We build a 1U rack server whose processor and memory are cooled through one duct.
We need a twin blower module that feeds this duct and that a technician can swap on site.

1. Quantity and price: 100,000 modules a year, at most 18 US dollars each.
2. Cooling: with both blowers running, carry off 300 W while the air warms by no more than 15 K. The duct and heat sinks resist with 150 Pa at that flow.
3. Room: 270 mm across the air, 140 mm along it, 43 mm from chassis floor to lid. Air arrives from behind and from the sides.
4. Chassis: two upright 5 mm pegs stand 214.8 mm apart across the air. Beside each, 13.6 mm nearer the duct, is a catch that faces inward. The catch edges are 214 mm apart, with undersides 29.7 mm above the floor.
5. Duct: two entries with soft seals, each 55 mm wide, from 8 to 36 mm above the floor. Seen along the air, the right one is centred 34.75 mm right of the pegs' midpoint and lies 60 mm ahead of them. The left one is 100 mm further left and 6 mm further back.
6. Power: 10.8 to 13.2 V, at most 3 A a blower. Pulse width sets each speed; each blower returns two pulses a turn. Our header has 2 × 8 ways at 3.0 mm pitch, 5 A a contact.
7. Swap: straight up, by hand, without tools. Each release takes at most 20 N.
8. Duty: 40,000 hours non-stop in air of up to 50 °C.
9. Shock: 20 g in any direction, switched off.
10. Disks share the chassis: balance the rotors to G6.3, and let nothing rattle.
11. Mass: at most 500 g.
12. Moulded plastics: UL 94 V-0.
13. The maker is a small-motor and fan works. Its presses stop at 25 tonnes, and its moulds take three slides at most.

---

## What the heat and the handling ask

Air of 50 °C weighs 1.09 kg/m³, so the flow is 300 W / (1.09 kg/m³ × 1005 J/kgK × 15 K) = 18.3 l/s, or 9.1 l/s a blower. Each blower must also overcome the 150 Pa of the server and the loss on its own way in. A blower of about 0.2 kg pulls with 0.2 × 20 × 9.81 = 39 N in the shock.

## Two wheels under a 43 mm lid

The blowers lie flat, side by side, 100 mm apart and 6 mm staggered to suit the duct. Each scroll is 96 × 101 × 33 mm. The blades are about 67 mm across; at 6,200 rpm their tips run at 0.0334 × 649 = 21.7 m/s. I estimate 600 Pa blocked and 18 l/s free.

| Choice | Alternative | Why it loses |
|---|---|---|
| Wheels lying flat | Wheels on edge | The height leaves a wheel of about 30 mm, which needs 13,800 rpm for the same tip speed |
| Moulded carrier | Pressed 1 mm steel tray | Outline and inlets: 1,100 mm × 1 mm × 300 MPa = 330 kN, 34 t in one hit; the press has 25 t |
| Glass-filled PBT shells | Die-cast aluminium | About 86 cm³ of shells × 1.2 g/cm³ extra = 100 g, which takes 450 g to 550 g |
| Snap hooks and foam | Six screws | As many parts as six pads, and each must be driven, against the price; rigid joints pass vibration on |
| Single-phase motor | Three-phase motor | Six switches instead of four, and more winding ends, against the price |
| Ball bearings | Oil-filled sleeves | 40,000 hours at 50 °C rest on a little oil, and a sleeve cannot take out end play |

## The narrow way in

The inlets face down, so the carrier's feet set the gap and not the lid. The undersides stand 6.3 mm above the floor, and 0.2 mm more once the floor pads lift the frame. The carrier is a frame with two bays open to the rear. A skirt keeps blown air from the inlets, and a spine parts them.

The narrowest way in is about 660 mm² a blower, an estimate. At 9.1 l/s that is 13.8 m/s and 104 Pa of dynamic pressure, so I allow 165 Pa of loss.

A 59 mm bell mouth leads into the wheel with a 1.1 mm gap. The tongue stands about 5 mm off the blades.

## A motor inside the wheel

A steel cup with a four-pole ring magnet turns round a four-armed stator. The pole faces are struck 0.3 mm off centre, so the air gap narrows clockwise from 0.8 to 0.4 mm. The rotor thus parks off dead centre and starts the right way. The driver board sits above the coils, inside the hub's mouth.

## Bearings without play

Two 4 × 9 × 4 bearings sit against shoulders in one brass tube. A spring of 0.5 mm wire, with two active coils 5 mm in mean diameter, gives 2.45 N/mm. Squeezed from 5.2 to 3.2 mm, it preloads both bearings with 4.9 N. The shaft is 3.99 mm, so the inner rings can slide and take the preload.

A hard shock can lift the rotor against the spring. The bush's sleeve then meets the lower outer ring after 0.5 mm.

G6.3 at 649 rad/s allows 9.7 µm, or 0.7 g mm on a rotor estimated at 73 g. Two rings of pockets take putty; a full one at the rim corrects 0.035 g × 35.1 mm = 1.2 g mm.

## Held on foam, released by hand

Three foam pads press each blower up against three hooks with about 12 N; its weight is 2 N. Posts with pins locate two ears, one slotted. If one post takes all 39 N, its root sees 39 × 13.2 / 19 mm³ = 27 MPa, about half of what PC-ABS bears. The sharp root in the model can double that locally, so it needs a fillet.

Two tubes with 6 mm bores slide over the pegs. Each latch arm is 17.5 × 2.3 mm and free above 8.5 mm. Moving the barb 1.5 mm, with the push 29 mm up the arm, takes 6 × 2400 × 17.7 × 1.5 / (21² × 66) = 13 N on a rigid root. Glass-filled PBT is four times as stiff and would need about 50 N, so the carrier is PC-ABS. Three cheeks bear on the blowers, which prop the frame while the tabs are squeezed.

The barbs need 0.2 mm under the catches to close every time, and the carrier would rattle in it. Two floor pads of 14 × 6 × 6 mm therefore sit under the frame, just inside the latches' shoes, which shut out the air there anyway. They are cut 6 mm thick; the model shows them at 4 mm, as they lie when the frame is pressed to the floor. Squeezed to 4.2 mm, they lift the barbs against the catches. The blower pads give 12 N on 144 mm² when squeezed by a third; these, squeezed by 30%, give 12 × 168 / 144 × 0.9 = 12.6 N. The module weighs 4.4 N, which leaves 4.1 N on each barb. At a friction of 0.3 this adds 0.3 × 4.1 × 21 / 29 = 0.9 N to each release, 14 N in all.

## Pieces and processes

| Piece | Material | Process | What it asks of the shape |
|---|---|---|---|
| Carrier | PC-ABS V0 | Moulded, three slides: two tabs, cable eye | Windows under hooks, cored posts, draft |
| Housing | PBT-GF30 V0 | Moulded over the tube, one slide | Even 2 mm walls |
| Inlet cover | PBT-GF30 V0 | Moulded | Open snap loops |
| Impeller | PBT-GF30 V0 | Moulded over the cup | Rim ring wider than the back plate |
| Bobbin half | PBT-GF30 V0 | Moulded | All walls along the pull |
| Rotor cup | Steel DC01 | Drawn, pierced, zinc plated | Generous bend |
| Lamination | M400-50A | Progressive die | Pegs that lock the sheets |
| Bearing tube | Brass C360 | Turned in one chucking | Both seats true to each other |
| Bush | Brass C260 | Turned, riveted | Short spigot |
| Shaft | Stainless 420 | Turned, hardened, ground | Plain diameter, one groove |
| Spring | Spring steel | Coiled | Clear of solid |
| Driver board | FR4 | Etched, machine placed | Round, with a central hole |
| Foam pads, labels, tape, touch dots | Urethane foam, PET | Die-cut | Round corners |

## Bought parts

Bearings 684ZZ, DIN 471 circlips, shims, ferrite rings of 38.55 × 34 × 14 mm, enamelled wire, insulated leads, terminal pins, putty, and the 16-way plug with eight contacts.

## Order of assembly

1. Stack the laminations between two bobbin halves, press in the pins, wind, and solder on the board and leads.
2. Glue the stator on the tube, which is already in the housing.
3. Press the shaft into the bush, rivet the bush into the cup inside its wheel, glue in the magnet and balance.
4. Fit bearings, spring and rotor, then shim and circlip. Snap on the cover and stick on the round label.
5. Stick the pads in and under the carrier, press in both blowers, twist the leads, load the plug and add the remaining labels.

## Check against the brief

- **Volume:** the tooling above is chosen for 100,000 a year. **Price:** not costed; the moulded carrier, hooks and single-phase motor serve it, but 18 US dollars must be shown before release.
- **Cooling:** missed at 50 °C by estimate. The thin air cuts 600 Pa blocked to 545 Pa; a straight line to 18 l/s free gives 270 Pa at 9.1 l/s, which leaves 105 Pa after the way in, not 150 Pa. The carrier must open that way to at least 800 mm² a blower, where it costs 165 × (660 / 800)² = 112 Pa; the frame's stiffness must then be worked out and the flow tested. The model that follows still lacks this, and it can't be released before it is in.
- **Room:** met at 236.4 × 125.6 × 40 mm of 270 × 140 × 43 mm, with the floor pads squeezed. The harness's loose end must be laid down before the lid closes.
- **Chassis and duct:** met at nominal size, with the tubes 214.8 mm apart. The tapered bores leave 0.3 to 0.5 mm round the pegs. With the frame pressed to the floor the barbs pass 0.2 mm under the catches, and the floor pads then take this up; the tolerances must still be summed against it. The mouths are about 54 × 27 mm, 0.6 mm short of the entries, which the seals close.
- **Power:** 64 W at 12 V is 2.7 A a blower, but 2.96 A at 10.8 V. The board, which lets the winding take 3.3 A, must hold the supply under 3 A; to be tested over the voltage range. Leads carry speed in and out, and four poles suit two pulses a turn, but the board's circuit isn't in the model yet. The plug fits the header.
- **Swap:** straight up, no tools. Release is 14 N by hand calculation, with the floor pads' friction, and less with a yielding frame. With the carrier 0.5 mm off centre, one barb moves 2 mm and takes 18 N of the 20 N allowed; to be tested, with the tubes' tilt on the pegs. Above 20 N the arms must be thinned.
- **Life, shock and rattle:** to be tested. For 40,000 hours the bearings' grease life at motor heat must be worked out. The foam steadies the blowers, and the floor pads hold the barbs against the catches. Sideways the carrier keeps its play round the pegs, where only friction and the duct's seals steady it; if it rattles, the tubes need soft ribs. The floor pads can lose 60% of their force and still lift the module; the test must show what they keep after long heat.
- **Balance:** the pockets allow G6.3; each rotor is measured.
- **Mass:** met, about 450 g of 500 g, with the board's components still to be added.
- **V-0:** met by the moulding grades if they are rated at 0.8 mm in PBT and 1.3 mm in PC-ABS, the thinnest walls apart from tapered edges; the plug and the bonded magnets are ordered to it.
- **Maker's limits:** met. The carrier uses all three slides; blanking the cup takes about 8 t of 25 t.

Weak spots: there is no redundancy. If one blower stops, air runs back through it, and the server must throttle; the buyer must be asked whether it can. The floor gap costs pressure. Starting torque, about 7 mN m, is an estimate, to be measured at 10.8 V. Turned round with its frames over the catches, the module stands on a peg; with its tubes on the pegs it can go down, but the barbs find no catch. The carrier must get a stop that prevents this.

design.py (build123d, millimetres) builds the pieces and their assembly, and ends with product, the parts list, where each made piece names the folder of its shop programs. Its other words: bodies: what moves as one, the first standing still; joins: how the copies of a body hold; joints: a tree, each at 0 in the pose drawn; flexible: thin and springy; cables: drawn only; order: each copy with the way it comes from, and how far; show: about six seconds of the product at work; set: formed after fitting; part_of: the larger machine; limbs: a latch, tab or flap that bends as part of its piece; yearly: how many are made in a year; spec: the ratings, loads, sizes and flows of such a product; tools: tool points with their payload. Part 1 of 2:

FILE: design.py
"""Twin blower module for a 1U server: two 97 x 33 scroll blowers snapped into a tool-free carrier."""
import math

from build123d import *


DRAFT, RIB_DRAFT = 1, 0.5
FILM = 0.2  # labels and tape
TIGHT, SNAP_PLAY = 0.01, 0.2  # light press fits; room behind a catch, so that it always closes

# Blower shell. Its axis is z, the inlet face is z = 0, and the mouth looks to -y.
HEIGHT, SEAM, WALL, EDGE_R = 33, 8, 2, 1
SCROLL_R, SCROLL_SHIFT = 40.5, 7.5  # a narrow arc about the axis runs into a wide one beside it
MOUTH_LEFT, MOUTH_RIGHT, MOUTH_Y = -3, SCROLL_R + 2 * SCROLL_SHIFT, -53
RAMP_Y, FLANGE_Y, MOUTH_TOP = (-44, -47.5), -50, 29.3
TONGUE_END = -72  # degrees
LIP, LIP_H, PLAY = 0.9, 1.4, 0.1  # stepped seam
INLET_R, BELL_H, BELL_R = 29.5, 3.2, 2.5
EAR_OUT, EAR_R, EAR_TOP, EAR_HOLE, POST_D = 6.7, 5, 14, 3.6, 6
EAR_SLOT, LEAD_IN = 4.4, 0.6  # the rear ear is slotted toward the front one; holes and pins are chamfered
LEDGE_W, LEDGE_OUT, HOOK_LEDGE, LEDGE_TOP = 5, 0.8, 1.1, 18  # wedges that the snaps catch on
LOOP_W, LOOP_T, LOOP_BAR, LOOP_FOOT, LOOP_LEDGE = 10, 1.3, 2.5, 3, 22
DIMPLES, DIMPLE_D, DIMPLE_DEEP, PIP_D = [(20, 32), (-27, 13), (-6, -30), (41, -14)], 6, 0.8, 1.6
PANELS = [(31, 36.5, -42, -18.5), (20.5, 26, -42.5, -33), (41.5, 53, -42.5, -20)]  # sunk marking fields
SCRIBE, MARK_DEEP = (23, 56, 9, 9.5), 0.3
CHANNEL_ANGLE, CHANNEL_W, CHANNEL_Z, CHANNEL_WALL = -150, 7.6, 30.3, 1.2
WINDOW, FINGER_FROM, FINGER_L, FINGER_T = (13, 19.5), 36, 5.6, 1.5  # the finger pinches the leads by 0.3
BOSS_R, BOSS_Z, WELL_R = 8.5, 27, 5.25
STUD_R, STUD_ANGLES, STUD_D, STUD_HOLE = 18.3, (-162, -110, 20), 3, 2  # studs that back the board and set its angle
LABEL_D = 43.5

# Rotor and bearings, all. The bearing seats are those of a 684 (4 x 9 x 4).
BEARING_BORE, BEARING_D, BEARING_W, BALL_D, BEARINGS_Z = 4, 9, 4, 1.3, (13.2, 26)
SHAFT_D, SHAFT_Z, CHAMFER = BEARING_BORE - 0.01, (4.3, 31.8), 0.3  # it slides in the inner rings, so that the spring can preload them
GROOVE_D, GROOVE_W, CLIP_T, CLIP_B, CLIP_LUG, CLIP_LUG_W, CLIP_GAP, CLIP_HOLE = 3.8, 0.5, 0.4, 0.9, 2.2, 1.7, 0.8, 1  # DIN 471 4 x 0.4
SHIM_D, SHIM_T, SHIM_Z = 5.5, 0.3, BEARINGS_Z[1] + BEARING_W  # keeps the circlip's lugs off the outer ring
CLIP_Z = SHIM_Z + SHIM_T
TUBE_Z, TUBE_D, TUBE_HEAD_D, TUBE_WAIST_D, SEAT_D = (12, 30.5), 11, 13, 8, BEARING_D - TIGHT / 2  # a transition fit that leaves the bearings their play
CUP_R, CUP_T, CUP_Z, CUP_BEND = 20.5, 1.2, (5.5, 23.5), 2.5
CUP_FLOOR = CUP_Z[0] + CUP_T
KEYS, KEY_D, KEY_R, KEY_HEAD_D, KEY_HEAD_H = 4, 3, 14.5, 4.5, 0.8  # the hub flows through holes in the cup and forms a head behind each
VENT_D, VENT_R = 5, 11.5  # holes that let air through the motor
BUSH_BORE, SPIGOT_D, RIVET_D, RIVET_Z, FLANGE_D, FLANGE_Z = SHAFT_D - 0.03, 6.5, 8, 4.9, 10, 8
SLEEVE_D, SLEEVE_BORE, END_FLOAT = 8.4, 6, 0.5  # in a drop the bush's sleeve meets the lower outer ring before anything else touches
SLEEVE_TOP = BEARINGS_Z[0] - END_FLOAT
SPRING_D, SPRING_WIRE, SPRING_Z, SPRING_FREE = 5.5, 0.5, 10, 5.2
SPRING_L = BEARINGS_Z[0] - SPRING_Z
MAGNET_R, MAGNET_Z, MAGNET_GLUE = 17, 9.5, 0.025  # the cup centres it, and it stands on a ledge of the hub
WHEEL_Z, WHEEL_R, PLATE_T, HUB_T, HUB_EYE, RING_H, RING_W = (4.3, 28), 33.2, 1.5, 1.2, 7, 3, 3
HUB_R, HUB_MOUTH, HUB_CONE = CUP_R + HUB_T, (22.2, 22.6), (21.5, 27)  # the mouth clears the board; the cone runs from this height to this radius
BLADES, BLADE_T, BLADE_ARC = 33, 1.3, [(29, 0), (31.9, -0.7), (34.4, -3.2)]
RING_R = WHEEL_R + 0.4  # the rim ring clears the back plate, for a two-part mould
POCKET_L, POCKET_W, POCKET_DEEP = 7, 1.2, 2  # for balancing in two planes to G6.3; one that is full of putty corrects about 1 g mm
POCKET_RINGS = [(RING_R + RING_W / 2, WHEEL_Z[0], 24), (24.2, WHEEL_Z[1] - POCKET_DEEP, 16)]  # radius, height and number

# Stator and board, all. At 6200 rpm the wheel takes 14 W: 6.5 V of back voltage, 1.6 A from the supply and 2.7 W in the copper.
POLES, STATOR_R, TIP_SHIFT, TIP_R, YOKE_R, ARM_W, SLOT_W = 4, 16.4, 0.3, 14.4, 8, 4.8, 2.4
SHEETS, SHEET_T, STACK_Z, GLUE = 18, 0.5, 12.5, 0.03
LOCK_R, LOCK_D, LOCK_H = 7.1, 1, 0.25  # half-sheared pegs interlock the sheets, all the same way up
STACK_H = SHEETS * SHEET_T
STACK_TOP = STACK_Z + STACK_H
BOBBIN_T, LINER_H, COLLAR_H, COLLAR_T, CHEEK_H, PIN_BOSS_D, PIN_BOSS_H = 0.8, 4.4, 4.1, 1.05, 3.9, 2.8, 2.8
COIL_FROM, COIL_R, COIL_T, WIRE_D = 8.4, (9, 13.4), 3.1, 0.53  # 32 turns an arm: 0.44 ohm, 1 mH; the board limits it to 3.3 A
PIN_D, PIN_L, PIN_R, PIN_HOLE = 1, 6, 9.8, 1.2
BOARD_R, BOARD_T, BOARD_EYE, BOARD_Z = 21, 1.2, TUBE_HEAD_D + 0.5, STACK_TOP + COLLAR_H
BOARD_TOP = BOARD_Z + BOARD_T
PAD_R, PAD_PITCH, PAD_HOLE, LEAD_D, LEAD_PITCH = 15.5, 2.5, 0.9, 1.5, 1.8

# Carrier, in the product's frame
PARTING, DECK_TOP, RIB = 4, 6, 2.2
BLOWER_Z = DECK_TOP + 0.3  # the blowers float on foam, with room to pass under their hooks
BLOWERS = [Pos(0, 0, BLOWER_Z), Pos(100, 6, BLOWER_Z)]
FOAM, FOAM_AT, FOAM_SQUEEZE = (4, 12, 3), -4.7, 1  # a pad inside each hook
FOAM_Z, FOAM_PAN = BLOWER_Z + FOAM_SQUEEZE - FOAM[2], (-8.5, -2, -7.5, 7.5)  # the deck is sunk under each pad
FRONT, BACK, RAIL_Y, RAIL_Z = -53, 52, 63, (15, 24)
LEGS = [(14, 22), (66, 76), (102, 110)]  # under the rear rail
SPINE_X, CHEEK_TOP = 58.4, 28.5
DECK = [  # a frame with two bays that are open to the rear, so that the air has the full height under the blowers
    (-43.4, 11), (-43.4, -19), (-35, -31.5),  # carried on behind the left hook
    (-37, -44), (-37, FRONT), (160, FRONT), (160, -42),
    (172, -25), (172, -17),  # turned round, the module stands on a chassis peg with this web
    (165.4, -17), (165.4, 27), (151, 54), (112, 63.5), (102.3, 63.5), (102.3, 58), (123, 57.5), (136, 51), (139, 42), (147, 41), (157, 24),
    (154, 10), (147, -12), (138, -25), (118, -32), (92, -31), (78.5, -18), (69.5, -5), (62, 10), (64, 27), (79, 33.5), (92.5, 42.5), (86, 52.5),
    (75.7, 52.5), (75.7, RAIL_Y), (66, RAIL_Y), (66, BACK), (54, 47), (38.5, 46), (38.5, 38), (53.5, 33), (53.5, -4), (47, -20), (38, -30), (18, -38),
    (-8, -36), (-21.5, -24), (-30.5, -11), (-33, 0), (-32, 12), (-21, 27.5), (-7.5, 36.5), (-11, 44), (-5, 50), (6, 54), (21.7, 54), (21.7, RAIL_Y),
    (12, RAIL_Y), (-16, 51.5), (-29, 41), (-40, 17)]
RIBS = [  # from, to, top, bottom
    ((-37, -61.5), (-37, -48), 24, 1.5), ((-37, -54), (-37, -43), 40, PARTING), ((-37, -53), (-37, -47), 24, 0),  # left end wall
    ((-37, -44), (-34.5, -32), 29, PARTING),
    ((57.3, -52.2), (75.3, -52.2), 31, 0), ((57.3, -43.6), (75.3, -43.6), 30, 0),  # centre upright
    ((58.4, -53.3), (58.4, -42.5), 39, 0), ((74.2, -53.3), (74.2, -42.5), 36.5, 0),
    ((73.1, -43.6), (95.7, -43.6), 38, PARTING), ((94.6, -44.7), (94.6, -39), 38, PARTING),  # baffle
    ((75, -52.2), (97, -52.2), 7, PARTING),  # sill
    ((159.3, -53.3), (159.3, -47), 19, 0), ((159.3, -53.3), (159.3, -43), 19, PARTING), ((156.5, -44.1), (160.4, -44.1), 20.5, PARTING),  # right end wall
    ((-37, -48), (58.4, -48), PARTING, 0), ((74.2, -48), (159.3, -48), PARTING, 0),  # skirt that keeps the blown air from the inlets
    ((SPINE_X, -44), (SPINE_X, 34), PARTING, 0), ((SPINE_X, 33), (67.6, BACK), PARTING, 0), ((67.6, BACK - 1), (67.6, RAIL_Y), PARTING, 0),  # spine that parts the two inlets
    # three cheeks bear on the blowers, which thus take the squeeze on the tabs as struts
    ((-42.25, 3.6), (-41.3, 10.4), CHEEK_TOP, PARTING), ((57.2, -4), (58.1, 16), CHEEK_TOP, PARTING), ((156.2, 6), (165, 6), CHEEK_TOP, PARTING),
    ((156, -3.5), (163, -3.5), 33, PARTING),  # stop of the right latch; the left one stops on the blower
    ((-12, 51), (15, RAIL_Y), 12, PARTING), ((109, RAIL_Y), (148, 52), 12, PARTING),  # ribs from the rail to the rear hook and post
    ((LEGS[0][0], RAIL_Y), (LEGS[-1][1], RAIL_Y), RAIL_Z[1], 0), ((40, RAIL_Y), (58.5, RAIL_Y), 29.5, PARTING)]  # rear rail
UPRIGHT_R, BEVEL, BEVEL_ANGLE = 4, (135, 151, FRONT - 5, -48.5, DECK_TOP, 5), 72  # a bevelled recess in the front edge
RAIL_NOTCH = [(52, 24.5), (53.2, 24.5), (55.5, 30), (51.9, 30)]
RAIL_BOSS, RAIL_BOSS_TOP, FOOT, FOOT_D = (71, 59.5), 20.5, (SPINE_X, 2), 3.8
EYE, EYE_D, EYE_SLIT = (-37, -49.5, 35.5), 5.4, 2  # cable eye in the left end wall
CURLS, CURL_W, CURL_R, CURL_T, CURL_Y, CURL_Z, CURL_LIP = (32.5, 91.5), 19, 4.6, 2.1, 58.5, 35, 31  # cable hooks
HOOK_W, HOOK_T, HOOK_GAP, HOOK_TOP, HOOK_WINDOW = 7, 2.4, 1.2, 29, 2  # snap hooks for the blowers
HOOK_CATCH = BLOWER_Z + LEDGE_TOP

# Latch ends. x runs outward from the arm's inner face.
MIDDLE, LATCH_X, LATCH_Y, LATCH_W, ARM_T, ARM_LEAN, LATCH_SWING = 61, 104.2, -7.2, 17.5, 2.3, 0.4, 5
TAB_TOP, TAB_L, TAB_R, TAB_CORNER, DOT_X, DOT_D = 39, 11, 4.5, 1.2, 7.2, 6.5
SHOE_L, SHOE_TOP, SHOE_SOLE, STUB_FROM, STUB_TOP = 14, 8.5, 7, 5, 16  # the frame round the chassis's catch
GUIDE, GUIDE_R, GUIDE_BORE, GUIDE_TOPS = (3.2, 13.6), 4.3, 6, (15, 27)  # tube for the chassis's 5 mm peg
FUNNEL_D, FUNNEL_H = 9, 3  # where the peg enters
BARB_X, BARB_Z, BARB_W = 4.3, (24.5, 29.5), 8
FLOOR_PAD, FLOOR_PAD_FREE, FLOOR_PAD_AT = (6, 14, PARTING), 6, (-4.2, 2)  # foam under the frame, in the lee of the shoe; cut to its free thickness, it lifts the barbs against the catches

# Stickers on the blowers: length, width and place
LONG_LABEL, SMALL_LABEL, TAPE = (12, 52, (47.5, -17.5)), (8, 21, (37, -2.5)), (8.5, 21, (24.5, 4.5))

# Harness. The plug is a 3.0 mm pitch dual-row crimp receptacle of 16 ways.
WAYS, PITCH, PLUG_BODY, SILO_L, SILO_W = 8, 3, (7, 24.85, 7), 7, 2.4
PLUG_AT = Location((3, -67, 38), (38, 3, -26))
LEADS = [[("red", 7, 1), ("yellow", 6, 0), ("black", 1, 1), ("blue", 4, 1)],  # supply, speed out, ground, speed in: colour, way, row
         [("red", 5, 1), ("white", 5, 0), ("black", 0, 1), ("blue", 3, 1)]]
BRANCHES = [[(-40.5, -20.5, 35), (-44.5, -20.5, 33.5)],
            [(61, -15, 36.5), (58.5, -6, 35), (57.5, 6, 33), (57, 20, 32), (53, 38, 30), (43, 54, 28.5), (30, 58, 29), (12, 53, 28),
             (-10, 49.5, 24), (-23.5, 44, 21.5), (-32, 32, 24.5), (-40, 18, 30.5), (-49, 1, 33), (-50.5, -12, 32)]]
TRUNK = [(-48, -21, 30), (-50.5, -24, 26.5), (-50, -28, 23.5), (-46, -32, 24), (-41.5, -34, 29.5), (-37, -34.5, 35.5),
         (-29.5, -37.5, 37.5), (-21.5, -44.5, 37.5), (-13.5, -51.5, 39.5), (-6.5, -59.5, 41.5)]
ROPE_LAY, LEAD_LAY = (1.8, 34), (1.1, 20)  # radius and pitch of the twist

BASE = (Align.CENTER, Align.CENTER, Align.MIN)


def polar(r, angle):
    return r * math.cos(math.radians(angle)), r * math.sin(math.radians(angle))


def on_scroll(angle):
    """A place on the scroll wall, with x pointing out of it."""
    shift = SCROLL_SHIFT if angle > 0 else 0
    return Pos(shift, 0) * Rot(Z=angle) * Pos(SCROLL_R + shift, 0)


EARS = [on_scroll(angle) * Pos(EAR_OUT, 0) for angle in (-117, 50)]
LOOPS = [on_scroll(-132), on_scroll(80), Pos(MOUTH_RIGHT, -18)]  # hold the cover
HOOKS = [on_scroll(-146), on_scroll(124), Pos(MOUTH_RIGHT, -31)]  # hold the blower in the carrier
CHEEKS = [on_scroll(172), Pos(MOUTH_RIGHT, 0)]  # bear on the carrier's cheeks
LEDGES = [(place, LOOP_LEDGE, LEDGE_OUT) for place in LOOPS + CHEEKS] + [(place, LEDGE_TOP, HOOK_LEDGE) for place in HOOKS]
CHANNEL = Rot(Z=CHANNEL_ANGLE)
VENTS = [polar(VENT_R, 360 * (k + 0.5) / KEYS) for k in range(KEYS)]
PINS = [polar(PIN_R, 135), polar(PIN_R, 45)]  # in neighbouring slots, so that the board fits one way only
STUDS = [polar(STUD_R, angle) for angle in STUD_ANGLES]
LOCKS = [polar(LOCK_R, 360 * k / POLES) for k in range(POLES)]
POCKETS = [[Rot(Z=360 * k / count) * Pos(r, 0, z) for k in range(count)] for r, z, count in POCKET_RINGS]
PADS = [tuple((CHANNEL * Pos(PAD_R, CHANNEL_W / 2 + (k - 1.5) * PAD_PITCH)).position)[:2] for k in range(4)]


def drafted(face, z0, z1, angle=RIB_DRAFT):
    """The face at z0, drawn up or down to z1 with draft."""
    face = face if face.normal_at().Z > 0 else -face
    solid = Solid.extrude_taper(face, (0, 0, abs(z1 - z0)), angle)
    return Pos(Z=z0) * (solid if z1 > z0 else solid.mirror(Plane.XY))


def block(x0, x1, y0, y1, z0, z1, angle=RIB_DRAFT):
    return drafted(Face(Wire.make_polygon([(x0, y0), (x1, y0), (x1, y1), (x0, y1)])), z0, z1, angle)


def peg(r, z0, z1, at=(0, 0), angle=RIB_DRAFT):
    return Pos(*at) * drafted(Face(Wire.make_circle(r)), z0, z1, angle)


def prism(points, width, plane=Plane.XZ):
    """A side profile, drawn out to both sides of its plane."""
    return Solid.extrude(plane.offset(-width / 2) * Face(Wire.make_polygon(points)), plane.z_dir * width)


def scroll(inset, front=MOUTH_Y, tongue=False):
    """The blower's plan, inset from its outside."""
    r, left, right = SCROLL_R - inset, MOUTH_LEFT + inset, MOUTH_RIGHT - inset
    neck = (left, -math.sqrt((SCROLL_R if tongue else r) ** 2 - left**2))
    with BuildSketch(mode=Mode.PRIVATE) as plan:
        with BuildLine():
            Polyline(neck, (left, front), (right, front), (right, 0))
            CenterArc((SCROLL_SHIFT, 0), r + SCROLL_SHIFT, 0, 180)
            if tongue:
                wall = CenterArc((0, 0), r, 180, 180 + TONGUE_END)
                tip = TangentArc(wall @ 1, polar(SCROLL_R, TONGUE_END), tangent=wall % 1)
                RadiusArc(tip @ 1, neck, SCROLL_R)
            else:
                RadiusArc((-r, 0), neck, -r)
        make_face()
    return plan.face()


def room(to):
    """The air room of a shell, from the seam to a floor; it runs out through the mouth."""
    return drafted(scroll(WALL, MOUTH_Y - 5, tongue=True), SEAM, to, DRAFT)


def housing_room():
    roof = HEIGHT - WALL
    with BuildPart(mode=Mode.PRIVATE) as air:
        add(room(roof))
        add(prism([(RAMP_Y[0] + 1, roof), (RAMP_Y[1] + 0.5, MOUTH_TOP), (MOUTH_Y - 6, MOUTH_TOP), (MOUTH_Y - 6, roof)], 120, Plane.YZ), mode=Mode.SUBTRACT)
        add(peg(BOSS_R, roof, BOSS_Z, angle=DRAFT), mode=Mode.SUBTRACT)
        for at in STUDS:
            add([peg(STUD_D / 2, roof, BOARD_TOP, at), peg(STUD_HOLE / 2 - PLAY, BOARD_TOP, BOARD_Z, at, 10)], mode=Mode.SUBTRACT)
        add(CHANNEL * block(WINDOW[1], SCROLL_R + 1, -CHANNEL_WALL, CHANNEL_W + CHANNEL_WALL, roof, CHANNEL_Z - CHANNEL_WALL), mode=Mode.SUBTRACT)
    return air.part


def ear_shapes(r, reach, top):
    """Both ears, or their pockets: round at the hole, and reaching back toward the scroll."""
    with BuildSketch(mode=Mode.PRIVATE) as plan:
        Circle(r)
        Rectangle(reach, 2 * r, align=(Align.MAX, Align.CENTER))
    return [ear * drafted(plan.face(), SEAM, top, DRAFT) for ear in EARS]


def ear_holes(wider, z0, z1, angle):
    with BuildSketch(mode=Mode.PRIVATE) as plan:
        with Locations(EARS[0]):
            Circle(EAR_HOLE / 2 + wider)
        with Locations(EARS[1]):
            SlotOverall(EAR_SLOT + 2 * wider, EAR_HOLE + 2 * wider)
    return [drafted(face, z0, z1, angle) for face in plan.faces()]


def ear_pockets():
    roof = EAR_TOP - WALL
    return ear_shapes(POST_D / 2 + 0.3, EAR_OUT - 0.2, roof) + ear_holes(LEAD_IN, roof, roof + LEAD_IN, 45)


def ledge_room(top):
    return block(-1, 6, -LEDGE_W / 2, LEDGE_W / 2, SEAM, top)


def ledge(top, out):
    return prism([(-1, SEAM), (0, SEAM), (out, top - 1), (out - 0.02, top), (-1, top)], LOOP_W) & ledge_room(top)

def make_housing():
    with BuildPart() as housing:
        add(drafted(scroll(0), SEAM, HEIGHT, DRAFT))
        fillet(housing.edges().group_by(Axis.Z)[-1].filter_by(GeomType.LINE, reverse=True).filter_by(lambda e: e.length > 10), EDGE_R)
        add(ear_shapes(EAR_R, EAR_OUT + 1, EAR_TOP))
        add([place * ledge(top, out) for place, top, out in LEDGES])
        extrude(Pos(Z=SEAM) * scroll(WALL - LIP), LIP_H, dir=(0, 0, -1))
        extrude(Pos(Z=SEAM) * scroll(WALL, MOUTH_Y - 5, tongue=True), LIP_H, dir=(0, 0, -1), mode=Mode.SUBTRACT)
        add([housing_room(), *ear_pockets(), *ear_holes(0, SEAM, EAR_TOP, 0)], mode=Mode.SUBTRACT)
        # the ramp behind the mouth's flange
        ramp = prism([(RAMP_Y[0], HEIGHT), (RAMP_Y[1], MOUTH_TOP + 1.6), (FLANGE_Y, MOUTH_TOP + 1.6), (FLANGE_Y - 0.1, HEIGHT)], MOUTH_RIGHT - MOUTH_LEFT - 2 * WALL - 0.4, Plane.YZ)
        add(Pos(X=(MOUTH_LEFT + MOUTH_RIGHT) / 2) * ramp, mode=Mode.SUBTRACT)
        # seat of the bearing tube, the well over it, and the label's recess
        with Locations((0, 0, BOSS_Z)):
            Cylinder(TUBE_HEAD_D / 2, TUBE_Z[1] - BOSS_Z, align=BASE, mode=Mode.SUBTRACT)
        add([peg(WELL_R, HEIGHT, TUBE_Z[1]), peg(LABEL_D / 2 + 0.4, HEIGHT, HEIGHT - FILM)], mode=Mode.SUBTRACT)
        # the leads' window and channel, with a finger that keeps them down
        finger = block(FINGER_FROM, 50, -1, FINGER_L, HEIGHT - FINGER_T, HEIGHT + 1)
        add(CHANNEL * (block(WINDOW[0] + 1, 45, 0, CHANNEL_W, HEIGHT, CHANNEL_Z) - finger), mode=Mode.SUBTRACT)
        add(CHANNEL * block(WINDOW[0], WINDOW[1] - 0.1, -1, CHANNEL_W + 1, HEIGHT, HEIGHT - WALL), mode=Mode.SUBTRACT)
        # dimples, one of which holds the gate, and marking fields
        add([peg(DIMPLE_D / 2, HEIGHT, HEIGHT - DIMPLE_DEEP, at, 10) for at in DIMPLES], mode=Mode.SUBTRACT)
        add([peg(PIP_D / 2, HEIGHT - DIMPLE_DEEP, HEIGHT - 0.1, at) for at in DIMPLES])
        add([block(*field, HEIGHT, HEIGHT - MARK_DEEP) for field in (*PANELS, SCRIBE)], mode=Mode.SUBTRACT)
    return housing.part


def loop_window():
    return block(0, 6, -LEDGE_W / 2 - 0.3, LEDGE_W / 2 + 0.3, SEAM, LOOP_LEDGE + SNAP_PLAY)

def make_cover():
    half, eye = LOOP_W / 2, LEDGE_W / 2 + 0.3
    with BuildPart() as loop:
        add(block(PLAY, PLAY + LOOP_T, -half, half, SEAM, LOOP_LEDGE + LOOP_BAR))
        add(loop_window(), mode=Mode.SUBTRACT)
        add([block(-1, PLAY + LOOP_T, y0, y1, SEAM, LOOP_FOOT) for y0, y1 in ((-half, -eye), (eye, half))])
    with BuildPart() as cover:
        add(drafted(scroll(0), SEAM, 0, DRAFT))
        add([place * loop.part for place in LOOPS])
        add(room(WALL), mode=Mode.SUBTRACT)
        extrude(Pos(Z=SEAM) * scroll(WALL - LIP - PLAY, MOUTH_Y - 5), LIP_H + PLAY, dir=(0, 0, -1), mode=Mode.SUBTRACT)
        # bell mouth
        add(peg(INLET_R + 2.3, WALL, BELL_H, angle=35))
        Cylinder(INLET_R, BELL_H, align=BASE, mode=Mode.SUBTRACT)
        fillet(cover.faces().sort_by(Axis.Z)[0].inner_wires().edges(), BELL_R)
    return cover.part


def wheel_envelope():
    """The cone of the blade tips, widened at the bottom for the rim ring."""
    bottom, top = WHEEL_Z
    with BuildPart(mode=Mode.PRIVATE) as envelope:
        with BuildSketch(Plane.XZ):
            Polygon((0, bottom), (RING_R + RING_W, bottom), (RING_R + RING_W, bottom + RING_H), (RING_R, bottom + RING_H), (WHEEL_R, top), (0, top), align=None)
        revolve()
    return envelope.part


def make_putty():
    """What fills one balance pocket."""
    with BuildPart() as putty:
        with BuildSketch():
            SlotOverall(POCKET_L, POCKET_W, rotation=90)
        extrude(amount=POCKET_DEEP)
    return putty.part


def balance_pockets():
    pocket = make_putty()
    return [place * pocket for places in POCKETS for place in places]


def make_impeller():
    bottom, top = WHEEL_Z
    plate, bore = top - PLATE_T, CUP_R - CUP_T
    with BuildSketch() as blade:
        SlotArc(Edge.make_three_point_arc(*BLADE_ARC), BLADE_T)
    with BuildPart() as impeller:
        with BuildSketch(Plane.XZ) as section:
            Polygon((HUB_EYE, bottom), (HUB_R - 0.1, bottom), (HUB_R + 0.2, HUB_CONE[0]), (HUB_CONE[1], plate), (RING_R, plate), (RING_R, top), (HUB_MOUTH[1], top),
                    (HUB_MOUTH[0], CUP_Z[1]), (CUP_R, CUP_Z[1]), (CUP_R, CUP_Z[0]), (HUB_EYE, CUP_Z[0]), align=None)
            Polygon((MAGNET_R - 1.2, CUP_FLOOR), (bore, CUP_FLOOR), (bore, MAGNET_Z), (MAGNET_R, MAGNET_Z), align=None)  # the magnet's ledge, fed through the keys
            for corner, r in (((bore, CUP_FLOOR), CUP_BEND), ((CUP_R, CUP_Z[0]), CUP_BEND + CUP_T), ((HUB_R, bottom), CUP_BEND + CUP_T + HUB_T)):
                fillet(section.vertices().sort_by_distance(corner)[0], r)
            with Locations((RING_R + RING_W / 2, bottom + RING_H / 2)):
                Rectangle(RING_W, RING_H)
        revolve()
        with PolarLocations(0, BLADES):
            add(drafted(blade.face(), plate, bottom))
        add(wheel_envelope(), mode=Mode.INTERSECT)
        with Locations((0, 0, CUP_Z[0])), PolarLocations(KEY_R, KEYS):
            Cylinder(KEY_D / 2, CUP_T, align=BASE)
            add(peg(KEY_HEAD_D / 2, CUP_T, CUP_T + KEY_HEAD_H, angle=10))
        add([peg(VENT_D / 2 + 0.3, bottom, CUP_Z[0], at, DRAFT) for at in VENTS], mode=Mode.SUBTRACT)
        add(balance_pockets(), mode=Mode.SUBTRACT)
    return impeller.part


def make_cup():
    with BuildPart() as cup:
        with Locations((0, 0, CUP_Z[0])):
            Cylinder(CUP_R, CUP_Z[1] - CUP_Z[0], align=BASE)
        fillet(cup.edges().group_by(Axis.Z)[0], CUP_BEND + CUP_T)
        offset(amount=-CUP_T, openings=cup.faces().sort_by(Axis.Z)[-1])
        Hole(SPIGOT_D / 2)
        with PolarLocations(KEY_R, KEYS):
            Hole(KEY_D / 2)
        with Locations(VENTS):
            Hole(VENT_D / 2)
    return cup.part


def turned(*profile):
    """A round piece from its (diameter, z) corners."""
    with BuildPart() as piece:
        with BuildSketch(Plane.XZ):
            Polygon([(d / 2, z) for d, z in profile], align=None)
        revolve()
    return piece.part


def ring(bore, outside, height):
    return turned((bore, 0), (outside, 0), (outside, height), (bore, height))


BUSH_BODY = [(FLANGE_D, CUP_FLOOR), (FLANGE_D, FLANGE_Z), (SLEEVE_D, FLANGE_Z), (SLEEVE_D, SLEEVE_TOP), (SLEEVE_BORE, SLEEVE_TOP), (SLEEVE_BORE, SPRING_Z), (BUSH_BORE, SPRING_Z)]


def make_bush():
    return turned((BUSH_BORE, RIVET_Z), (RIVET_D, RIVET_Z), (RIVET_D, CUP_Z[0]), (SPIGOT_D, CUP_Z[0]), (SPIGOT_D, CUP_FLOOR), *BUSH_BODY)


def make_shaft():
    (low, high), flank = SHAFT_Z, CLIP_Z + CLIP_T
    return turned((0, low), (SHAFT_D - 2 * CHAMFER, low), (SHAFT_D, low + CHAMFER), (SHAFT_D, flank - GROOVE_W), (GROOVE_D, flank - GROOVE_W),
                  (GROOVE_D, flank), (SHAFT_D, flank), (SHAFT_D, high - CHAMFER), (SHAFT_D - 2 * CHAMFER, high), (0, high))


def make_tube():
    (low, high), lower, upper = TUBE_Z, BEARINGS_Z[0] + BEARING_W, BEARINGS_Z[1]
    return turned((SEAT_D + 2 * CHAMFER, low), (TUBE_D - 2 * CHAMFER, low), (TUBE_D, low + CHAMFER), (TUBE_D, STACK_TOP), (TUBE_HEAD_D, STACK_TOP), (TUBE_HEAD_D, high),
                  (SEAT_D + 2 * CHAMFER, high), (SEAT_D, high - CHAMFER), (SEAT_D, upper), (TUBE_WAIST_D, upper),
                  (TUBE_WAIST_D, lower), (SEAT_D, lower), (SEAT_D, low + CHAMFER))


def ball_track(play):
    return Pos(Z=BEARING_W / 2) * Solid.make_torus((BEARING_BORE + BEARING_D) / 4, BALL_D / 2 + play)


def make_inner_ring():
    return ring(BEARING_BORE, 5.6, BEARING_W) + ball_track(0)  # with its row of balls


def make_outer_ring():
    shield, eye, sunk = 7.4, 5.7, 0.3
    return turned((shield, 0), (BEARING_D, 0), (BEARING_D, BEARING_W), (shield, BEARING_W), (shield, BEARING_W - sunk), (eye, BEARING_W - sunk), (eye, sunk), (shield, sunk)) - ball_track(0.02)


def make_spring():
    return ring(SPRING_D - 2 * SPRING_WIRE, SPRING_D, SPRING_L)


def make_magnet():
    return ring(2 * MAGNET_R, 2 * (CUP_R - CUP_T - MAGNET_GLUE), CUP_Z[1] - MAGNET_Z)


def make_shim():
    return ring(BEARING_BORE, SHIM_D, SHIM_T)


def make_clip():
    inner, across, hanging = GROOVE_D / 2, (CLIP_GAP + CLIP_LUG_W) / 2, (Align.CENTER, Align.MAX)
    with BuildPart() as clip:
        with BuildSketch():
            with Locations((0, 0.2 * CLIP_B)):  # the ring thins toward its lugs
                Circle(inner + 0.8 * CLIP_B)
            with Locations((0, -0.6 * inner)):
                Rectangle(CLIP_GAP + 2 * CLIP_LUG_W, inner + CLIP_LUG, align=hanging)
            Circle(inner + CLIP_LUG, mode=Mode.INTERSECT)
            Circle(inner, mode=Mode.SUBTRACT)
            Rectangle(CLIP_GAP, inner + 2 * CLIP_LUG, align=hanging, mode=Mode.SUBTRACT)
            with Locations((0, -math.sqrt((inner + CLIP_LUG - CLIP_HOLE) ** 2 - across**2))), GridLocations(2 * across, 0, 2, 1):
                Circle(CLIP_HOLE / 2, mode=Mode.SUBTRACT)
        extrude(amount=CLIP_T)
    return clip.part


def slots(inset):
    """The winding room between the stator's arms."""
    with BuildSketch(mode=Mode.PRIVATE) as plan:
        Circle(TIP_R - inset)
        Circle(YOKE_R + inset, mode=Mode.SUBTRACT)
        with PolarLocations(TIP_R / 2, POLES):
            Rectangle(TIP_R + 1, ARM_W + 2 * inset, mode=Mode.SUBTRACT)
        fillet(plan.vertices(), 0.5)
    return plan.sketch


def slot_mouths():
    with BuildSketch(mode=Mode.PRIVATE) as plan:
        with PolarLocations(TIP_R + 1, POLES, 45):
            Rectangle(6, SLOT_W)
    return plan.sketch


def make_lamination():
    with BuildSketch() as pole:  # the air gap narrows clockwise, so that the rotor starts that way
        with Locations((0, -TIP_SHIFT)):
            Circle(STATOR_R)
        Polygon((0, 0), (20, -20), (20, 20), align=None, mode=Mode.INTERSECT)
    with BuildPart() as lamination:
        with BuildSketch() as plan:
            with PolarLocations(0, POLES):
                add(pole.sketch)
            add([slots(0), slot_mouths()], mode=Mode.SUBTRACT)
            fillet(plan.vertices().filter_by(lambda v: abs(abs(v.X) - abs(v.Y)) < SLOT_W), 0.3)
            Circle(TUBE_D / 2 + GLUE, mode=Mode.SUBTRACT)
        extrude(amount=SHEET_T)
        for z, mode in ((0, Mode.ADD), (SHEET_T, Mode.SUBTRACT)):
            with Locations((0, 0, z - LOCK_H)), Locations(LOCKS):
                Cylinder(LOCK_D / 2, LOCK_H, align=BASE, mode=mode)
    return lamination.part


def make_bobbin():
    lined = BOBBIN_T + 0.05
    with BuildPart() as bobbin:
        with BuildSketch():  # end plate
            Circle(TIP_R + 1)
            Circle(YOKE_R + lined - COLLAR_T, mode=Mode.SUBTRACT)
        extrude(amount=BOBBIN_T)
        extrude(slots(0.05), LINER_H, dir=(0, 0, -1))
        for outside, height in ((YOKE_R + lined, COLLAR_H), (TIP_R + 0.2, CHEEK_H)):  # collar and cheeks
            with BuildSketch():
                Circle(outside)
                Circle(outside - COLLAR_T, mode=Mode.SUBTRACT)
            extrude(amount=height)
        for opening in (slots(lined), slot_mouths()):
            extrude(opening, LINER_H, both=True, mode=Mode.SUBTRACT)
        with Locations(PINS):
            Cylinder(PIN_BOSS_D / 2, PIN_BOSS_H, align=BASE)
            Hole((PIN_D - TIGHT) / 2)
    return bobbin.part


def make_winding():
    core = (ARM_W + 2 * BOBBIN_T + 0.4, STACK_H + 2 * BOBBIN_T)
    with BuildPart() as coil:
        with BuildSketch(Plane.YZ.offset(COIL_FROM)):
            RectangleRounded(core[0] + 2 * COIL_T, core[1] + 2 * COIL_T, COIL_T)
            Rectangle(*core, mode=Mode.SUBTRACT)
        extrude(amount=COIL_R[1] - COIL_FROM)
        add(Pos(Z=-2 * STACK_H) * ring(2 * COIL_R[0], 2 * COIL_R[1], 4 * STACK_H), mode=Mode.INTERSECT)
    with BuildPart() as winding:
        with BuildSketch(Plane.XZ):  # the wire that crosses from coil to coil
            with Locations((COIL_R[1] - 1, core[1] / 2 + 0.6)):
                Circle(WIRE_D / 2)
        revolve(revolution_arc=-270)
        with PolarLocations(0, POLES):
            add(coil.part)
    return winding.part


def make_pin():
    with BuildPart() as pin:
        Cylinder(PIN_D / 2, PIN_L, align=BASE)
    return pin.part


def make_board():
    with BuildPart() as board:
        add(ring(BOARD_EYE, 2 * BOARD_R, BOARD_T))
        with Locations(PINS):
            Hole(PIN_HOLE / 2)
        with Locations(PADS):
            Hole(PAD_HOLE / 2)
        with Locations(STUDS):
            Hole(STUD_HOLE / 2)
    return board.part


def latch_profile(inset):
    """The arm and its tab from the side, filled and inset from their back."""
    with BuildSketch(Plane.XZ, mode=Mode.PRIVATE) as side:
        Polygon((inset, PARTING), (60, PARTING), (60, TAB_TOP - inset), (inset + ARM_LEAN, TAB_TOP - inset), align=None)
        fillet(side.vertices().sort_by_distance((0, TAB_TOP))[0], TAB_R - inset)
    return side.sketch


def latch_width(x0, x1, z0, z1):
    return block(x0, x1, -LATCH_W / 2, LATCH_W / 2, z0, z1)


def latch_openings():
    """The shoe's window, and the guide's bore with its funnel."""
    funnel = Pos(*GUIDE) * Solid.make_cone(FUNNEL_D / 2, GUIDE_BORE / 2, FUNNEL_H)
    return [latch_width(1, SHOE_L - WALL, 0, BARB_Z[1]), funnel + peg(GUIDE_BORE / 2, FUNNEL_H, GUIDE_TOPS[1], GUIDE)]


def latch_end():
    half, (x, y) = LATCH_W / 2 + WALL, GUIDE
    with BuildPart() as arm:
        extrude(latch_profile(0), half, both=True)
        extrude(latch_profile(ARM_T), half, both=True, mode=Mode.SUBTRACT)
        add(latch_width(-1, TAB_L + 0.3, 0, TAB_TOP), mode=Mode.INTERSECT)
        fillet(arm.faces().sort_by(Axis.X)[-1].edges().sort_by(SortBy.LENGTH)[:2], TAB_CORNER)
        add(prism([(1, BARB_Z[0]), (ARM_T, BARB_Z[0]), (BARB_X, BARB_Z[1] - 0.6), (BARB_X, BARB_Z[1]), (1, BARB_Z[1])], BARB_W))
        with BuildSketch(Plane.XY.offset(TAB_TOP)):  # grip ribs on both sides of the dot
            with Locations((DOT_X, 0)):
                Rectangle(4.6, LATCH_W - 3.5)
                Rectangle(2.8, LATCH_W - 5.3, mode=Mode.SUBTRACT)
                Rectangle(4.6, LATCH_W - 8, mode=Mode.SUBTRACT)
        extrude(amount=0.4)
    with BuildPart() as end:
        add([block(0, SHOE_L, -half, half, PARTING, z) for z in (0, SHOE_TOP)])
        add(block(SHOE_L - WALL - 0.1, SHOE_L, STUB_FROM, half, PARTING, STUB_TOP))
        add([peg(FUNNEL_D / 2 + 0.9, PARTING, 0, GUIDE), peg(GUIDE_R, PARTING, GUIDE_TOPS[1], GUIDE)])
        add(block(x - GUIDE_R - 1, x + GUIDE_R + 1, LATCH_W / 2, y, GUIDE_TOPS[1], GUIDE_TOPS[0]), mode=Mode.SUBTRACT)  # the back half stays high
        add([*latch_openings(), Pos(Y=-WALL - 0.5) * prism([(-1, 0), (SHOE_SOLE, 0), (0, PARTING), (-1, PARTING)], 2 * half)], mode=Mode.SUBTRACT)
        add(arm.part)
    return end.part


def both_ends(shape):
    right = Pos(LATCH_X, LATCH_Y) * shape
    return [Pos(X=MIDDLE) * right.mirror(Plane.YZ), Pos(X=MIDDLE) * right]


def curl_profile(inset):
    """A cable hook from the side, filled and inset from its outside."""
    r, lean = CURL_R - inset, 0.6
    with BuildSketch(Plane.YZ, mode=Mode.PRIVATE) as side:
        with BuildLine():
            Polyline((CURL_Y - r, CURL_Z), (CURL_Y - r - lean, PARTING), (CURL_Y + r + lean, PARTING), (CURL_Y + r, CURL_Z))
            CenterArc((CURL_Y, CURL_Z), r, 0, 180)
        make_face()
    return side.sketch


def curl_width():
    return block(-CURL_W / 2, CURL_W / 2, BACK, RAIL_Y + RIB, PARTING, CURL_Z + CURL_R + 1)


def cable_hook():
    with BuildPart() as hook:
        extrude(curl_profile(0), CURL_W, both=True)
        extrude(curl_profile(CURL_T), CURL_W, both=True, mode=Mode.SUBTRACT)
        add(curl_width(), mode=Mode.INTERSECT)
        add(prism([(BACK, 0), (RAIL_Y + RIB, 0), (RAIL_Y + RIB, RAIL_Z[0]), (CURL_Y, RAIL_Z[0]), (CURL_Y, CURL_LIP), (BACK, CURL_LIP)], 2 * CURL_W, Plane.YZ), mode=Mode.SUBTRACT)
    return hook.part


def rail_windows():
    return [block(a[1], b[0], BACK + 1, RAIL_Y + 5, 0, RAIL_Z[0]) for a, b in zip(LEGS, LEGS[1:])]


def hook_window():
    return block(-HOOK_WINDOW, HOOK_GAP + 1, -HOOK_W / 2, HOOK_W / 2, PARTING, HOOK_CATCH)


def foam_seat():
    length, width, _ = FOAM
    return block(FOAM_AT - length / 2 - 0.3, 1 - HOOK_WINDOW, -width / 2 - 0.3, width / 2 + 0.3, DECK_TOP, FOAM_Z)

def snap_hook():
    root, back = HOOK_GAP + 0.3, HOOK_GAP + 0.3 + HOOK_T
    side = [(root, PARTING), (back, PARTING), (back - 0.9, HOOK_TOP), (back - 1.9, HOOK_TOP), (PLAY, HOOK_CATCH + 0.6), (PLAY, HOOK_CATCH), (HOOK_GAP, HOOK_CATCH)]
    with BuildPart() as hook:
        add(prism(side, HOOK_W + 1))
        add(block(-1, back + 1, -HOOK_W / 2, HOOK_W / 2, PARTING, HOOK_TOP), mode=Mode.INTERSECT)
        add(block(root, back, -HOOK_W / 2, HOOK_W / 2, PARTING, 0))  # its foot
    return hook.part


SEATS = [Pos(Z=-BLOWER_Z) * blower for blower in BLOWERS]
HOOK_PLACES = [seat * place for seat in SEATS for place in HOOKS]
POSTS = [tuple((seat * ear).position)[:2] for seat in SEATS for ear in EARS]
POST_TOP = DECK_TOP + EAR_TOP - WALL


def post_cores():
    return [peg(POST_D / 2 - 1.3, PARTING, POST_TOP - WALL, at) for at in POSTS] + [peg(POST_D / 2 - 1.3, PARTING, RAIL_BOSS_TOP - WALL, RAIL_BOSS)]


def cable_eye(length):
    return Pos(*EYE) * Solid.make_cylinder(EYE_D / 2, length, Plane((RIB, 0, 0), z_dir=(-1, 0, 0)))

def make_carrier():
    with BuildPart() as carrier:
        with BuildSketch(Plane.XY.offset(PARTING)):
            Polygon(DECK, align=None)
        extrude(amount=DECK_TOP - PARTING)
        for place in HOOK_PLACES:
            add(place * block(*FOAM_PAN, PARTING, FOAM_Z - 1.3))
            add(place * foam_seat(), mode=Mode.SUBTRACT)
        for a, b, *ends in RIBS:
            way = Vector(b) - Vector(a)
            add([Plane(a, way, (0, 0, 1)) * block(0, way.length, -RIB / 2, RIB / 2, PARTING, z) for z in ends if z != PARTING])
        fillet(carrier.edges().sort_by_distance((58.4, FRONT, 39))[0], UPRIGHT_R)
        add([peg(POST_D / 2, DECK_TOP, POST_TOP, at) for at in POSTS])
        for at in POSTS:  # the pins in the ears
            add([peg(EAR_HOLE / 2 - PLAY, POST_TOP, POST_TOP + WALL, at, 0), peg(EAR_HOLE / 2 - PLAY, POST_TOP + WALL, POST_TOP + WALL + LEAD_IN, at, 45)])
        add([peg(POST_D / 2 + 0.3, DECK_TOP, RAIL_BOSS_TOP, RAIL_BOSS), peg(FOOT_D / 2, PARTING, 0, FOOT, DRAFT)])
        add([*post_cores(), *rail_windows(), *(place * hook_window() for place in HOOK_PLACES)], mode=Mode.SUBTRACT)
        add([Pos(Y=RAIL_Y) * prism(RAIL_NOTCH, 2 * RIB), cable_eye(2 * RIB), block(*BEVEL, BEVEL_ANGLE)], mode=Mode.SUBTRACT)
        add(Pos(*EYE) * block(-RIB, RIB, -EYE_SLIT / 2, EYE_SLIT / 2, 6, 0), mode=Mode.SUBTRACT)
        add([*(place * snap_hook() for place in HOOK_PLACES), *(Pos(X=x) * cable_hook() for x in CURLS), *both_ends(latch_end())])
    return carrier.part


def make_disc(d):
    with BuildPart() as sticker:
        Cylinder(d / 2, FILM, align=BASE)
    return sticker.part


def make_strip(length, width, _):
    with BuildPart() as sticker:
        with BuildSketch():
            RectangleRounded(length, width, 0.6)
        extrude(amount=FILM)
    return sticker.part


def make_foam(length, width, height):
    with BuildPart() as pad:
        with BuildSketch():
            RectangleRounded(length, width, 0.6)
        extrude(amount=height)  # a blower's pad as cut, before it is squeezed by a third; a floor pad as squeezed
    return pad.part


def make_plug():
    length, width, height = PLUG_BODY
    with BuildPart() as plug:
        Box(*PLUG_BODY, align=(Align.MIN, Align.CENTER, Align.CENTER))
        Box(0.9, width + 1.4, height, align=(Align.MIN, Align.CENTER, Align.CENTER))  # grip lips
        with BuildSketch(Plane.YZ.offset(length)):
            with GridLocations(PITCH, PITCH, WAYS, 2):
                RectangleRounded(SILO_W, SILO_W, 0.3)
                Rectangle(1.2, 1.2, mode=Mode.SUBTRACT)
        extrude(amount=SILO_L)
        with BuildSketch(Plane.YZ):  # the contacts' mouths
            with GridLocations(PITCH, PITCH, WAYS, 2):
                Rectangle(2.2, 2.2)
        extrude(amount=2, mode=Mode.SUBTRACT)
        with BuildSketch(Plane.XY.offset(height / 2)):  # two round marks on its back
            with Locations((length / 2, 0)), GridLocations(0, (WAYS - 2) * PITCH, 1, 2):
                Circle(0.8)
        extrude(amount=-0.2, mode=Mode.SUBTRACT)
        latch = [(1, -1.6), (4, -1.6), (4, 0), (6, 0), (6, -1.6), (11, -1.6), (11, -0.8), (13, -1.8), (13, -2.6), (1, -2.6)]
        add(Pos(Z=-height / 2) * prism(latch, 3.4))
    return plug.part


def twisted(points, radius, pitch, phase):
    """A strand that winds round the curve through these points."""
    core, side, strand = Edge.make_spline([Vector(p) for p in points]), Vector(0, 0, 1), []
    steps = round(core.length / 2.5)
    for k in range(steps + 1):
        way = core % (k / steps)
        side = (side - way * side.dot(way)).normalized()
        strand.append(core @ (k / steps) + side.rotate(Axis((0, 0, 0), way), phase + 360 * k / steps * core.length / pitch) * radius)
    return strand


def cable(d, finish, points):
    ways = [(b - a).normalized() for a, b in zip([points[0], *points], [*points[1:], points[-1]])]
    return {"d": d, "finish": finish, "through": [["frame", [round(v, 2) for v in p], [round(v, 2) for v in way]] for p, way in zip(points, ways)]}


def wiring(n):
    """A blower's four leads from its board to the plug, and the two ends of its winding."""
    at, lying = BLOWERS[n], CHANNEL_Z + LEAD_D / 2
    rope = BRANCHES[n] + twisted(TRUNK, *ROPE_LAY, 180 * n)
    for k, (colour, way, row) in enumerate(LEADS[n]):
        pad, lane = (CHANNEL_W / 2 + (k - 1.5) * pitch for pitch in (PAD_PITCH, LEAD_PITCH))
        run = [(PAD_R, pad, BOARD_TOP), (PAD_R, pad, BOARD_TOP + 1.7), (PAD_R + 1.8, pad, lying - 0.5), (21, lane, lying), (28, lane, lying), (36, lane, lying), (41, lane, lying)]
        entry = [(x, (way - (WAYS - 1) / 2) * PITCH, (row - 0.5) * PITCH) for x in (-2, 2)]
        yield cable(LEAD_D, f"{colour} plastic", [*((at * CHANNEL * Pos(p)).position for p in run), *twisted(rope, *LEAD_LAY, 90 * k), *((PLUG_AT * Pos(p)).position for p in entry)])
    for pin, coil in zip(PINS, (115, 25)):
        ends = [(*xy, BOARD_Z - 0.8) for xy in (polar(COIL_R[0] + 1.5, coil), pin)]
        yield cable(WIRE_D, "copper", [(at * Pos(p)).position for p in ends])


if __name__ == "__main__":
    housing, cover, impeller, cup, bush, shaft, tube = make_housing(), make_cover(), make_impeller(), make_cup(), make_bush(), make_shaft(), make_tube()
    inner, outer, spring, magnet, shim, clip = make_inner_ring(), make_outer_ring(), make_spring(), make_magnet(), make_shim(), make_clip()
    lamination, bobbin, winding, pin, board = make_lamination(), make_bobbin(), make_winding(), make_pin(), make_board()
    label, dot, putty, foam, floor_pad = make_disc(LABEL_D), make_disc(DOT_D), make_putty(), make_foam(*FOAM), make_foam(*FLOOR_PAD)
    near, far = BLOWERS
    assembly = Compound(children=[
        Location() * make_carrier(),  # Carrier-1
        *[place * Pos(FOAM_AT, 0, FOAM_Z) * foam for place in HOOK_PLACES],  # Foam pad
        *[Pos(MIDDLE + side * (LATCH_X + FLOOR_PAD_AT[0]), LATCH_Y + FLOOR_PAD_AT[1], PARTING - FLOOR_PAD[2]) * floor_pad for side in (-1, 1)],  # Floor pad
        *[at * housing for at in BLOWERS],  # Housing
        *[at * cover for at in BLOWERS],  # Inlet cover
        *[at * tube for at in BLOWERS],  # Bearing tube
        *[at * impeller for at in BLOWERS],  # Impeller
        *[at * places[0] * putty for at in BLOWERS for places in POCKETS],  # Balance putty
        *[at * cup for at in BLOWERS],  # Rotor cup
        *[at * bush for at in BLOWERS],  # Bush
        *[at * shaft for at in BLOWERS],  # Shaft
        *[at * Pos(Z=MAGNET_Z) * magnet for at in BLOWERS],  # Ring magnet
        *[at * Pos(Z=SPRING_Z) * spring for at in BLOWERS],  # Preload spring
        *[at * Pos(Z=z) * inner for at in BLOWERS for z in BEARINGS_Z],  # Bearing inner ring
        *[at * Pos(Z=z) * outer for at in BLOWERS for z in BEARINGS_Z],  # Bearing outer ring
        *[at * Pos(Z=SHIM_Z) * shim for at in BLOWERS],  # Shim
        *[at * Pos(Z=CLIP_Z) * clip for at in BLOWERS],  # Retaining ring
        *[at * Pos(Z=STACK_Z + k * SHEET_T) * lamination for at in BLOWERS for k in range(SHEETS)],  # Lamination
        *[at * side * bobbin for at in BLOWERS for side in (Pos(Z=STACK_Z) * Rot(X=180), Pos(Z=STACK_TOP))],  # Bobbin
        *[at * Pos(Z=STACK_Z + STACK_H / 2) * winding for at in BLOWERS],  # Motor winding
        *[at * Pos(x, y, STACK_TOP + 0.2) * pin for at in BLOWERS for x, y in PINS],  # Terminal pin
        *[at * Pos(Z=BOARD_Z) * board for at in BLOWERS],  # Driver board
        *[at * Pos(Z=HEIGHT - FILM) * label for at in BLOWERS],  # Round label
        near * Pos(*LONG_LABEL[2], HEIGHT) * make_strip(*LONG_LABEL),  # Long label-1
        near * Pos(*SMALL_LABEL[2], HEIGHT) * make_strip(*SMALL_LABEL),  # Small label-1
        far * CHANNEL * Pos(*TAPE[2], HEIGHT) * make_strip(*TAPE),  # Tape-1
        *[Pos(MIDDLE + side * (LATCH_X + DOT_X), LATCH_Y, TAB_TOP) * dot for side in (-1, 1)],  # Touch dot
        PLUG_AT * make_plug(),  # Plug-1
    ])


def copies(name, n, each=1):
    """The copies of a piece that belong to blower n."""
    return [f"{name}-{n * each + k + 1}" for k in range(each)]


def rotor(n):
    # the inner rings are a sliding fit and turn with the shaft by their preload
    return [f"{name}-{n + 1}" for name in ("Rotor cup", "Impeller", "Bush", "Shaft", "Ring magnet", "Preload spring", "Shim", "Retaining ring")] + copies("Bearing inner ring", n, 2) + copies("Balance putty", n, 2)


def joins(n):
    pairs = [("Housing", "Bearing tube", "overmould"), ("Inlet cover", "Housing", "snap"), ("Round label", "Housing", "glue"), ("Impeller", "Rotor cup", "overmould"),
             ("Bush", "Rotor cup", "stake"), ("Shaft", "Bush", "press"), ("Ring magnet", "Rotor cup", "glue"), ("Retaining ring", "Shaft", "snap")]
    k, upper = n + 1, copies("Bobbin", n, 2)[1]
    return [*([f"{a}-{k}", f"{b}-{k}", how] for a, b, how in pairs), [f"Housing-{k}", "Carrier-1", "snap"],
            *([outer, f"Bearing tube-{k}", "press"] for outer in copies("Bearing outer ring", n, 2)),  # a transition fit; the preload holds each on its shoulder
            *([sheet, f"Bearing tube-{k}", "glue"] for sheet in copies("Lamination", n, SHEETS)),
            *([dab, f"Impeller-{k}", "glue"] for dab in copies("Balance putty", n, 2)),
            *([pad, "Carrier-1", "glue"] for pad in copies("Foam pad", n, len(HOOKS))),
            *([f"Motor winding-{k}", half, "tie"] for half in copies("Bobbin", n, 2)),
            *([pin, other, how] for pin in copies("Terminal pin", n, 2) for other, how in ((upper, "press"), (f"Driver board-{k}", "solder")))]


def put(names, way=1, travel=40):
    return {"put": [names] if isinstance(names, str) else names, "from": [0, 0, way], "travel": travel}


def blower_steps(n):
    k, (lower, upper), (rim, hub), (first, *sheets) = n + 1, copies("Bobbin", n, 2), copies("Balance putty", n, 2), copies("Lamination", n, SHEETS)
    bearings = [list(rings) for rings in zip(copies("Bearing inner ring", n, 2), copies("Bearing outer ring", n, 2))]
    return [{"group": f"stator {k}", "steps": [{"put": [first]}, *map(put, sheets), put(lower, -1), put(upper), put(copies("Terminal pin", n, 2)),
                                               {"put": [f"Motor winding-{k}"], "in_place": "wound"}, put(f"Driver board-{k}")]},
            {"group": f"spindle {k}", "steps": [{"put": [f"Bush-{k}"]}, put(f"Shaft-{k}")]},  # pressed flush on an anvil; it holds the bore while the bush is riveted
            {"group": f"rotor {k}", "steps": [{"put": [f"Rotor cup-{k}"]}, put(f"Impeller-{k}", -1), put(f"@spindle {k}"), put(f"Ring magnet-{k}"),
                                              put(rim, -1), put(hub), put(f"Preload spring-{k}")]},  # the putty goes in on the balancing machine, where each rotor needs it
            {"group": f"blower {k}", "steps": [{"put": [f"Bearing tube-{k}"]}, put(f"Housing-{k}"), put(f"@stator {k}", -1), put(bearings[0], -1), put(bearings[1]),
                                               put(f"@rotor {k}", -1), put(f"Shim-{k}"), put(f"Retaining ring-{k}"), put(f"Inlet cover-{k}", -1), put(f"Round label-{k}")]}]


def made(folder, material, finish):
    return {"folder": folder, "material": material, "finish": finish}


def latch(name, side):
    x0, x1 = sorted(MIDDLE + side * (LATCH_X + x) for x in (-0.5, TAB_L + 0.5))
    return {"name": name, "of": "Carrier-1", "box": [[x0, LATCH_Y - LATCH_W / 2, SHOE_TOP + 0.1], [x1, LATCH_Y + LATCH_W / 2, TAB_TOP + 1]],
            "at": [MIDDLE + side * (LATCH_X + ARM_T / 2), LATCH_Y, SHOE_TOP], "axis": [0, -side, 0], "range": [0, LATCH_SWING], "with": [f"Touch dot-{1 + (side > 0)}"]}


BLACK, SPINS = "#2c2c2f plastic", ("near impeller", "far impeller")
product = {
    "name": "Twin blower module for a 1U server",
    "yearly": 100000,
    "part_of": "1U server",
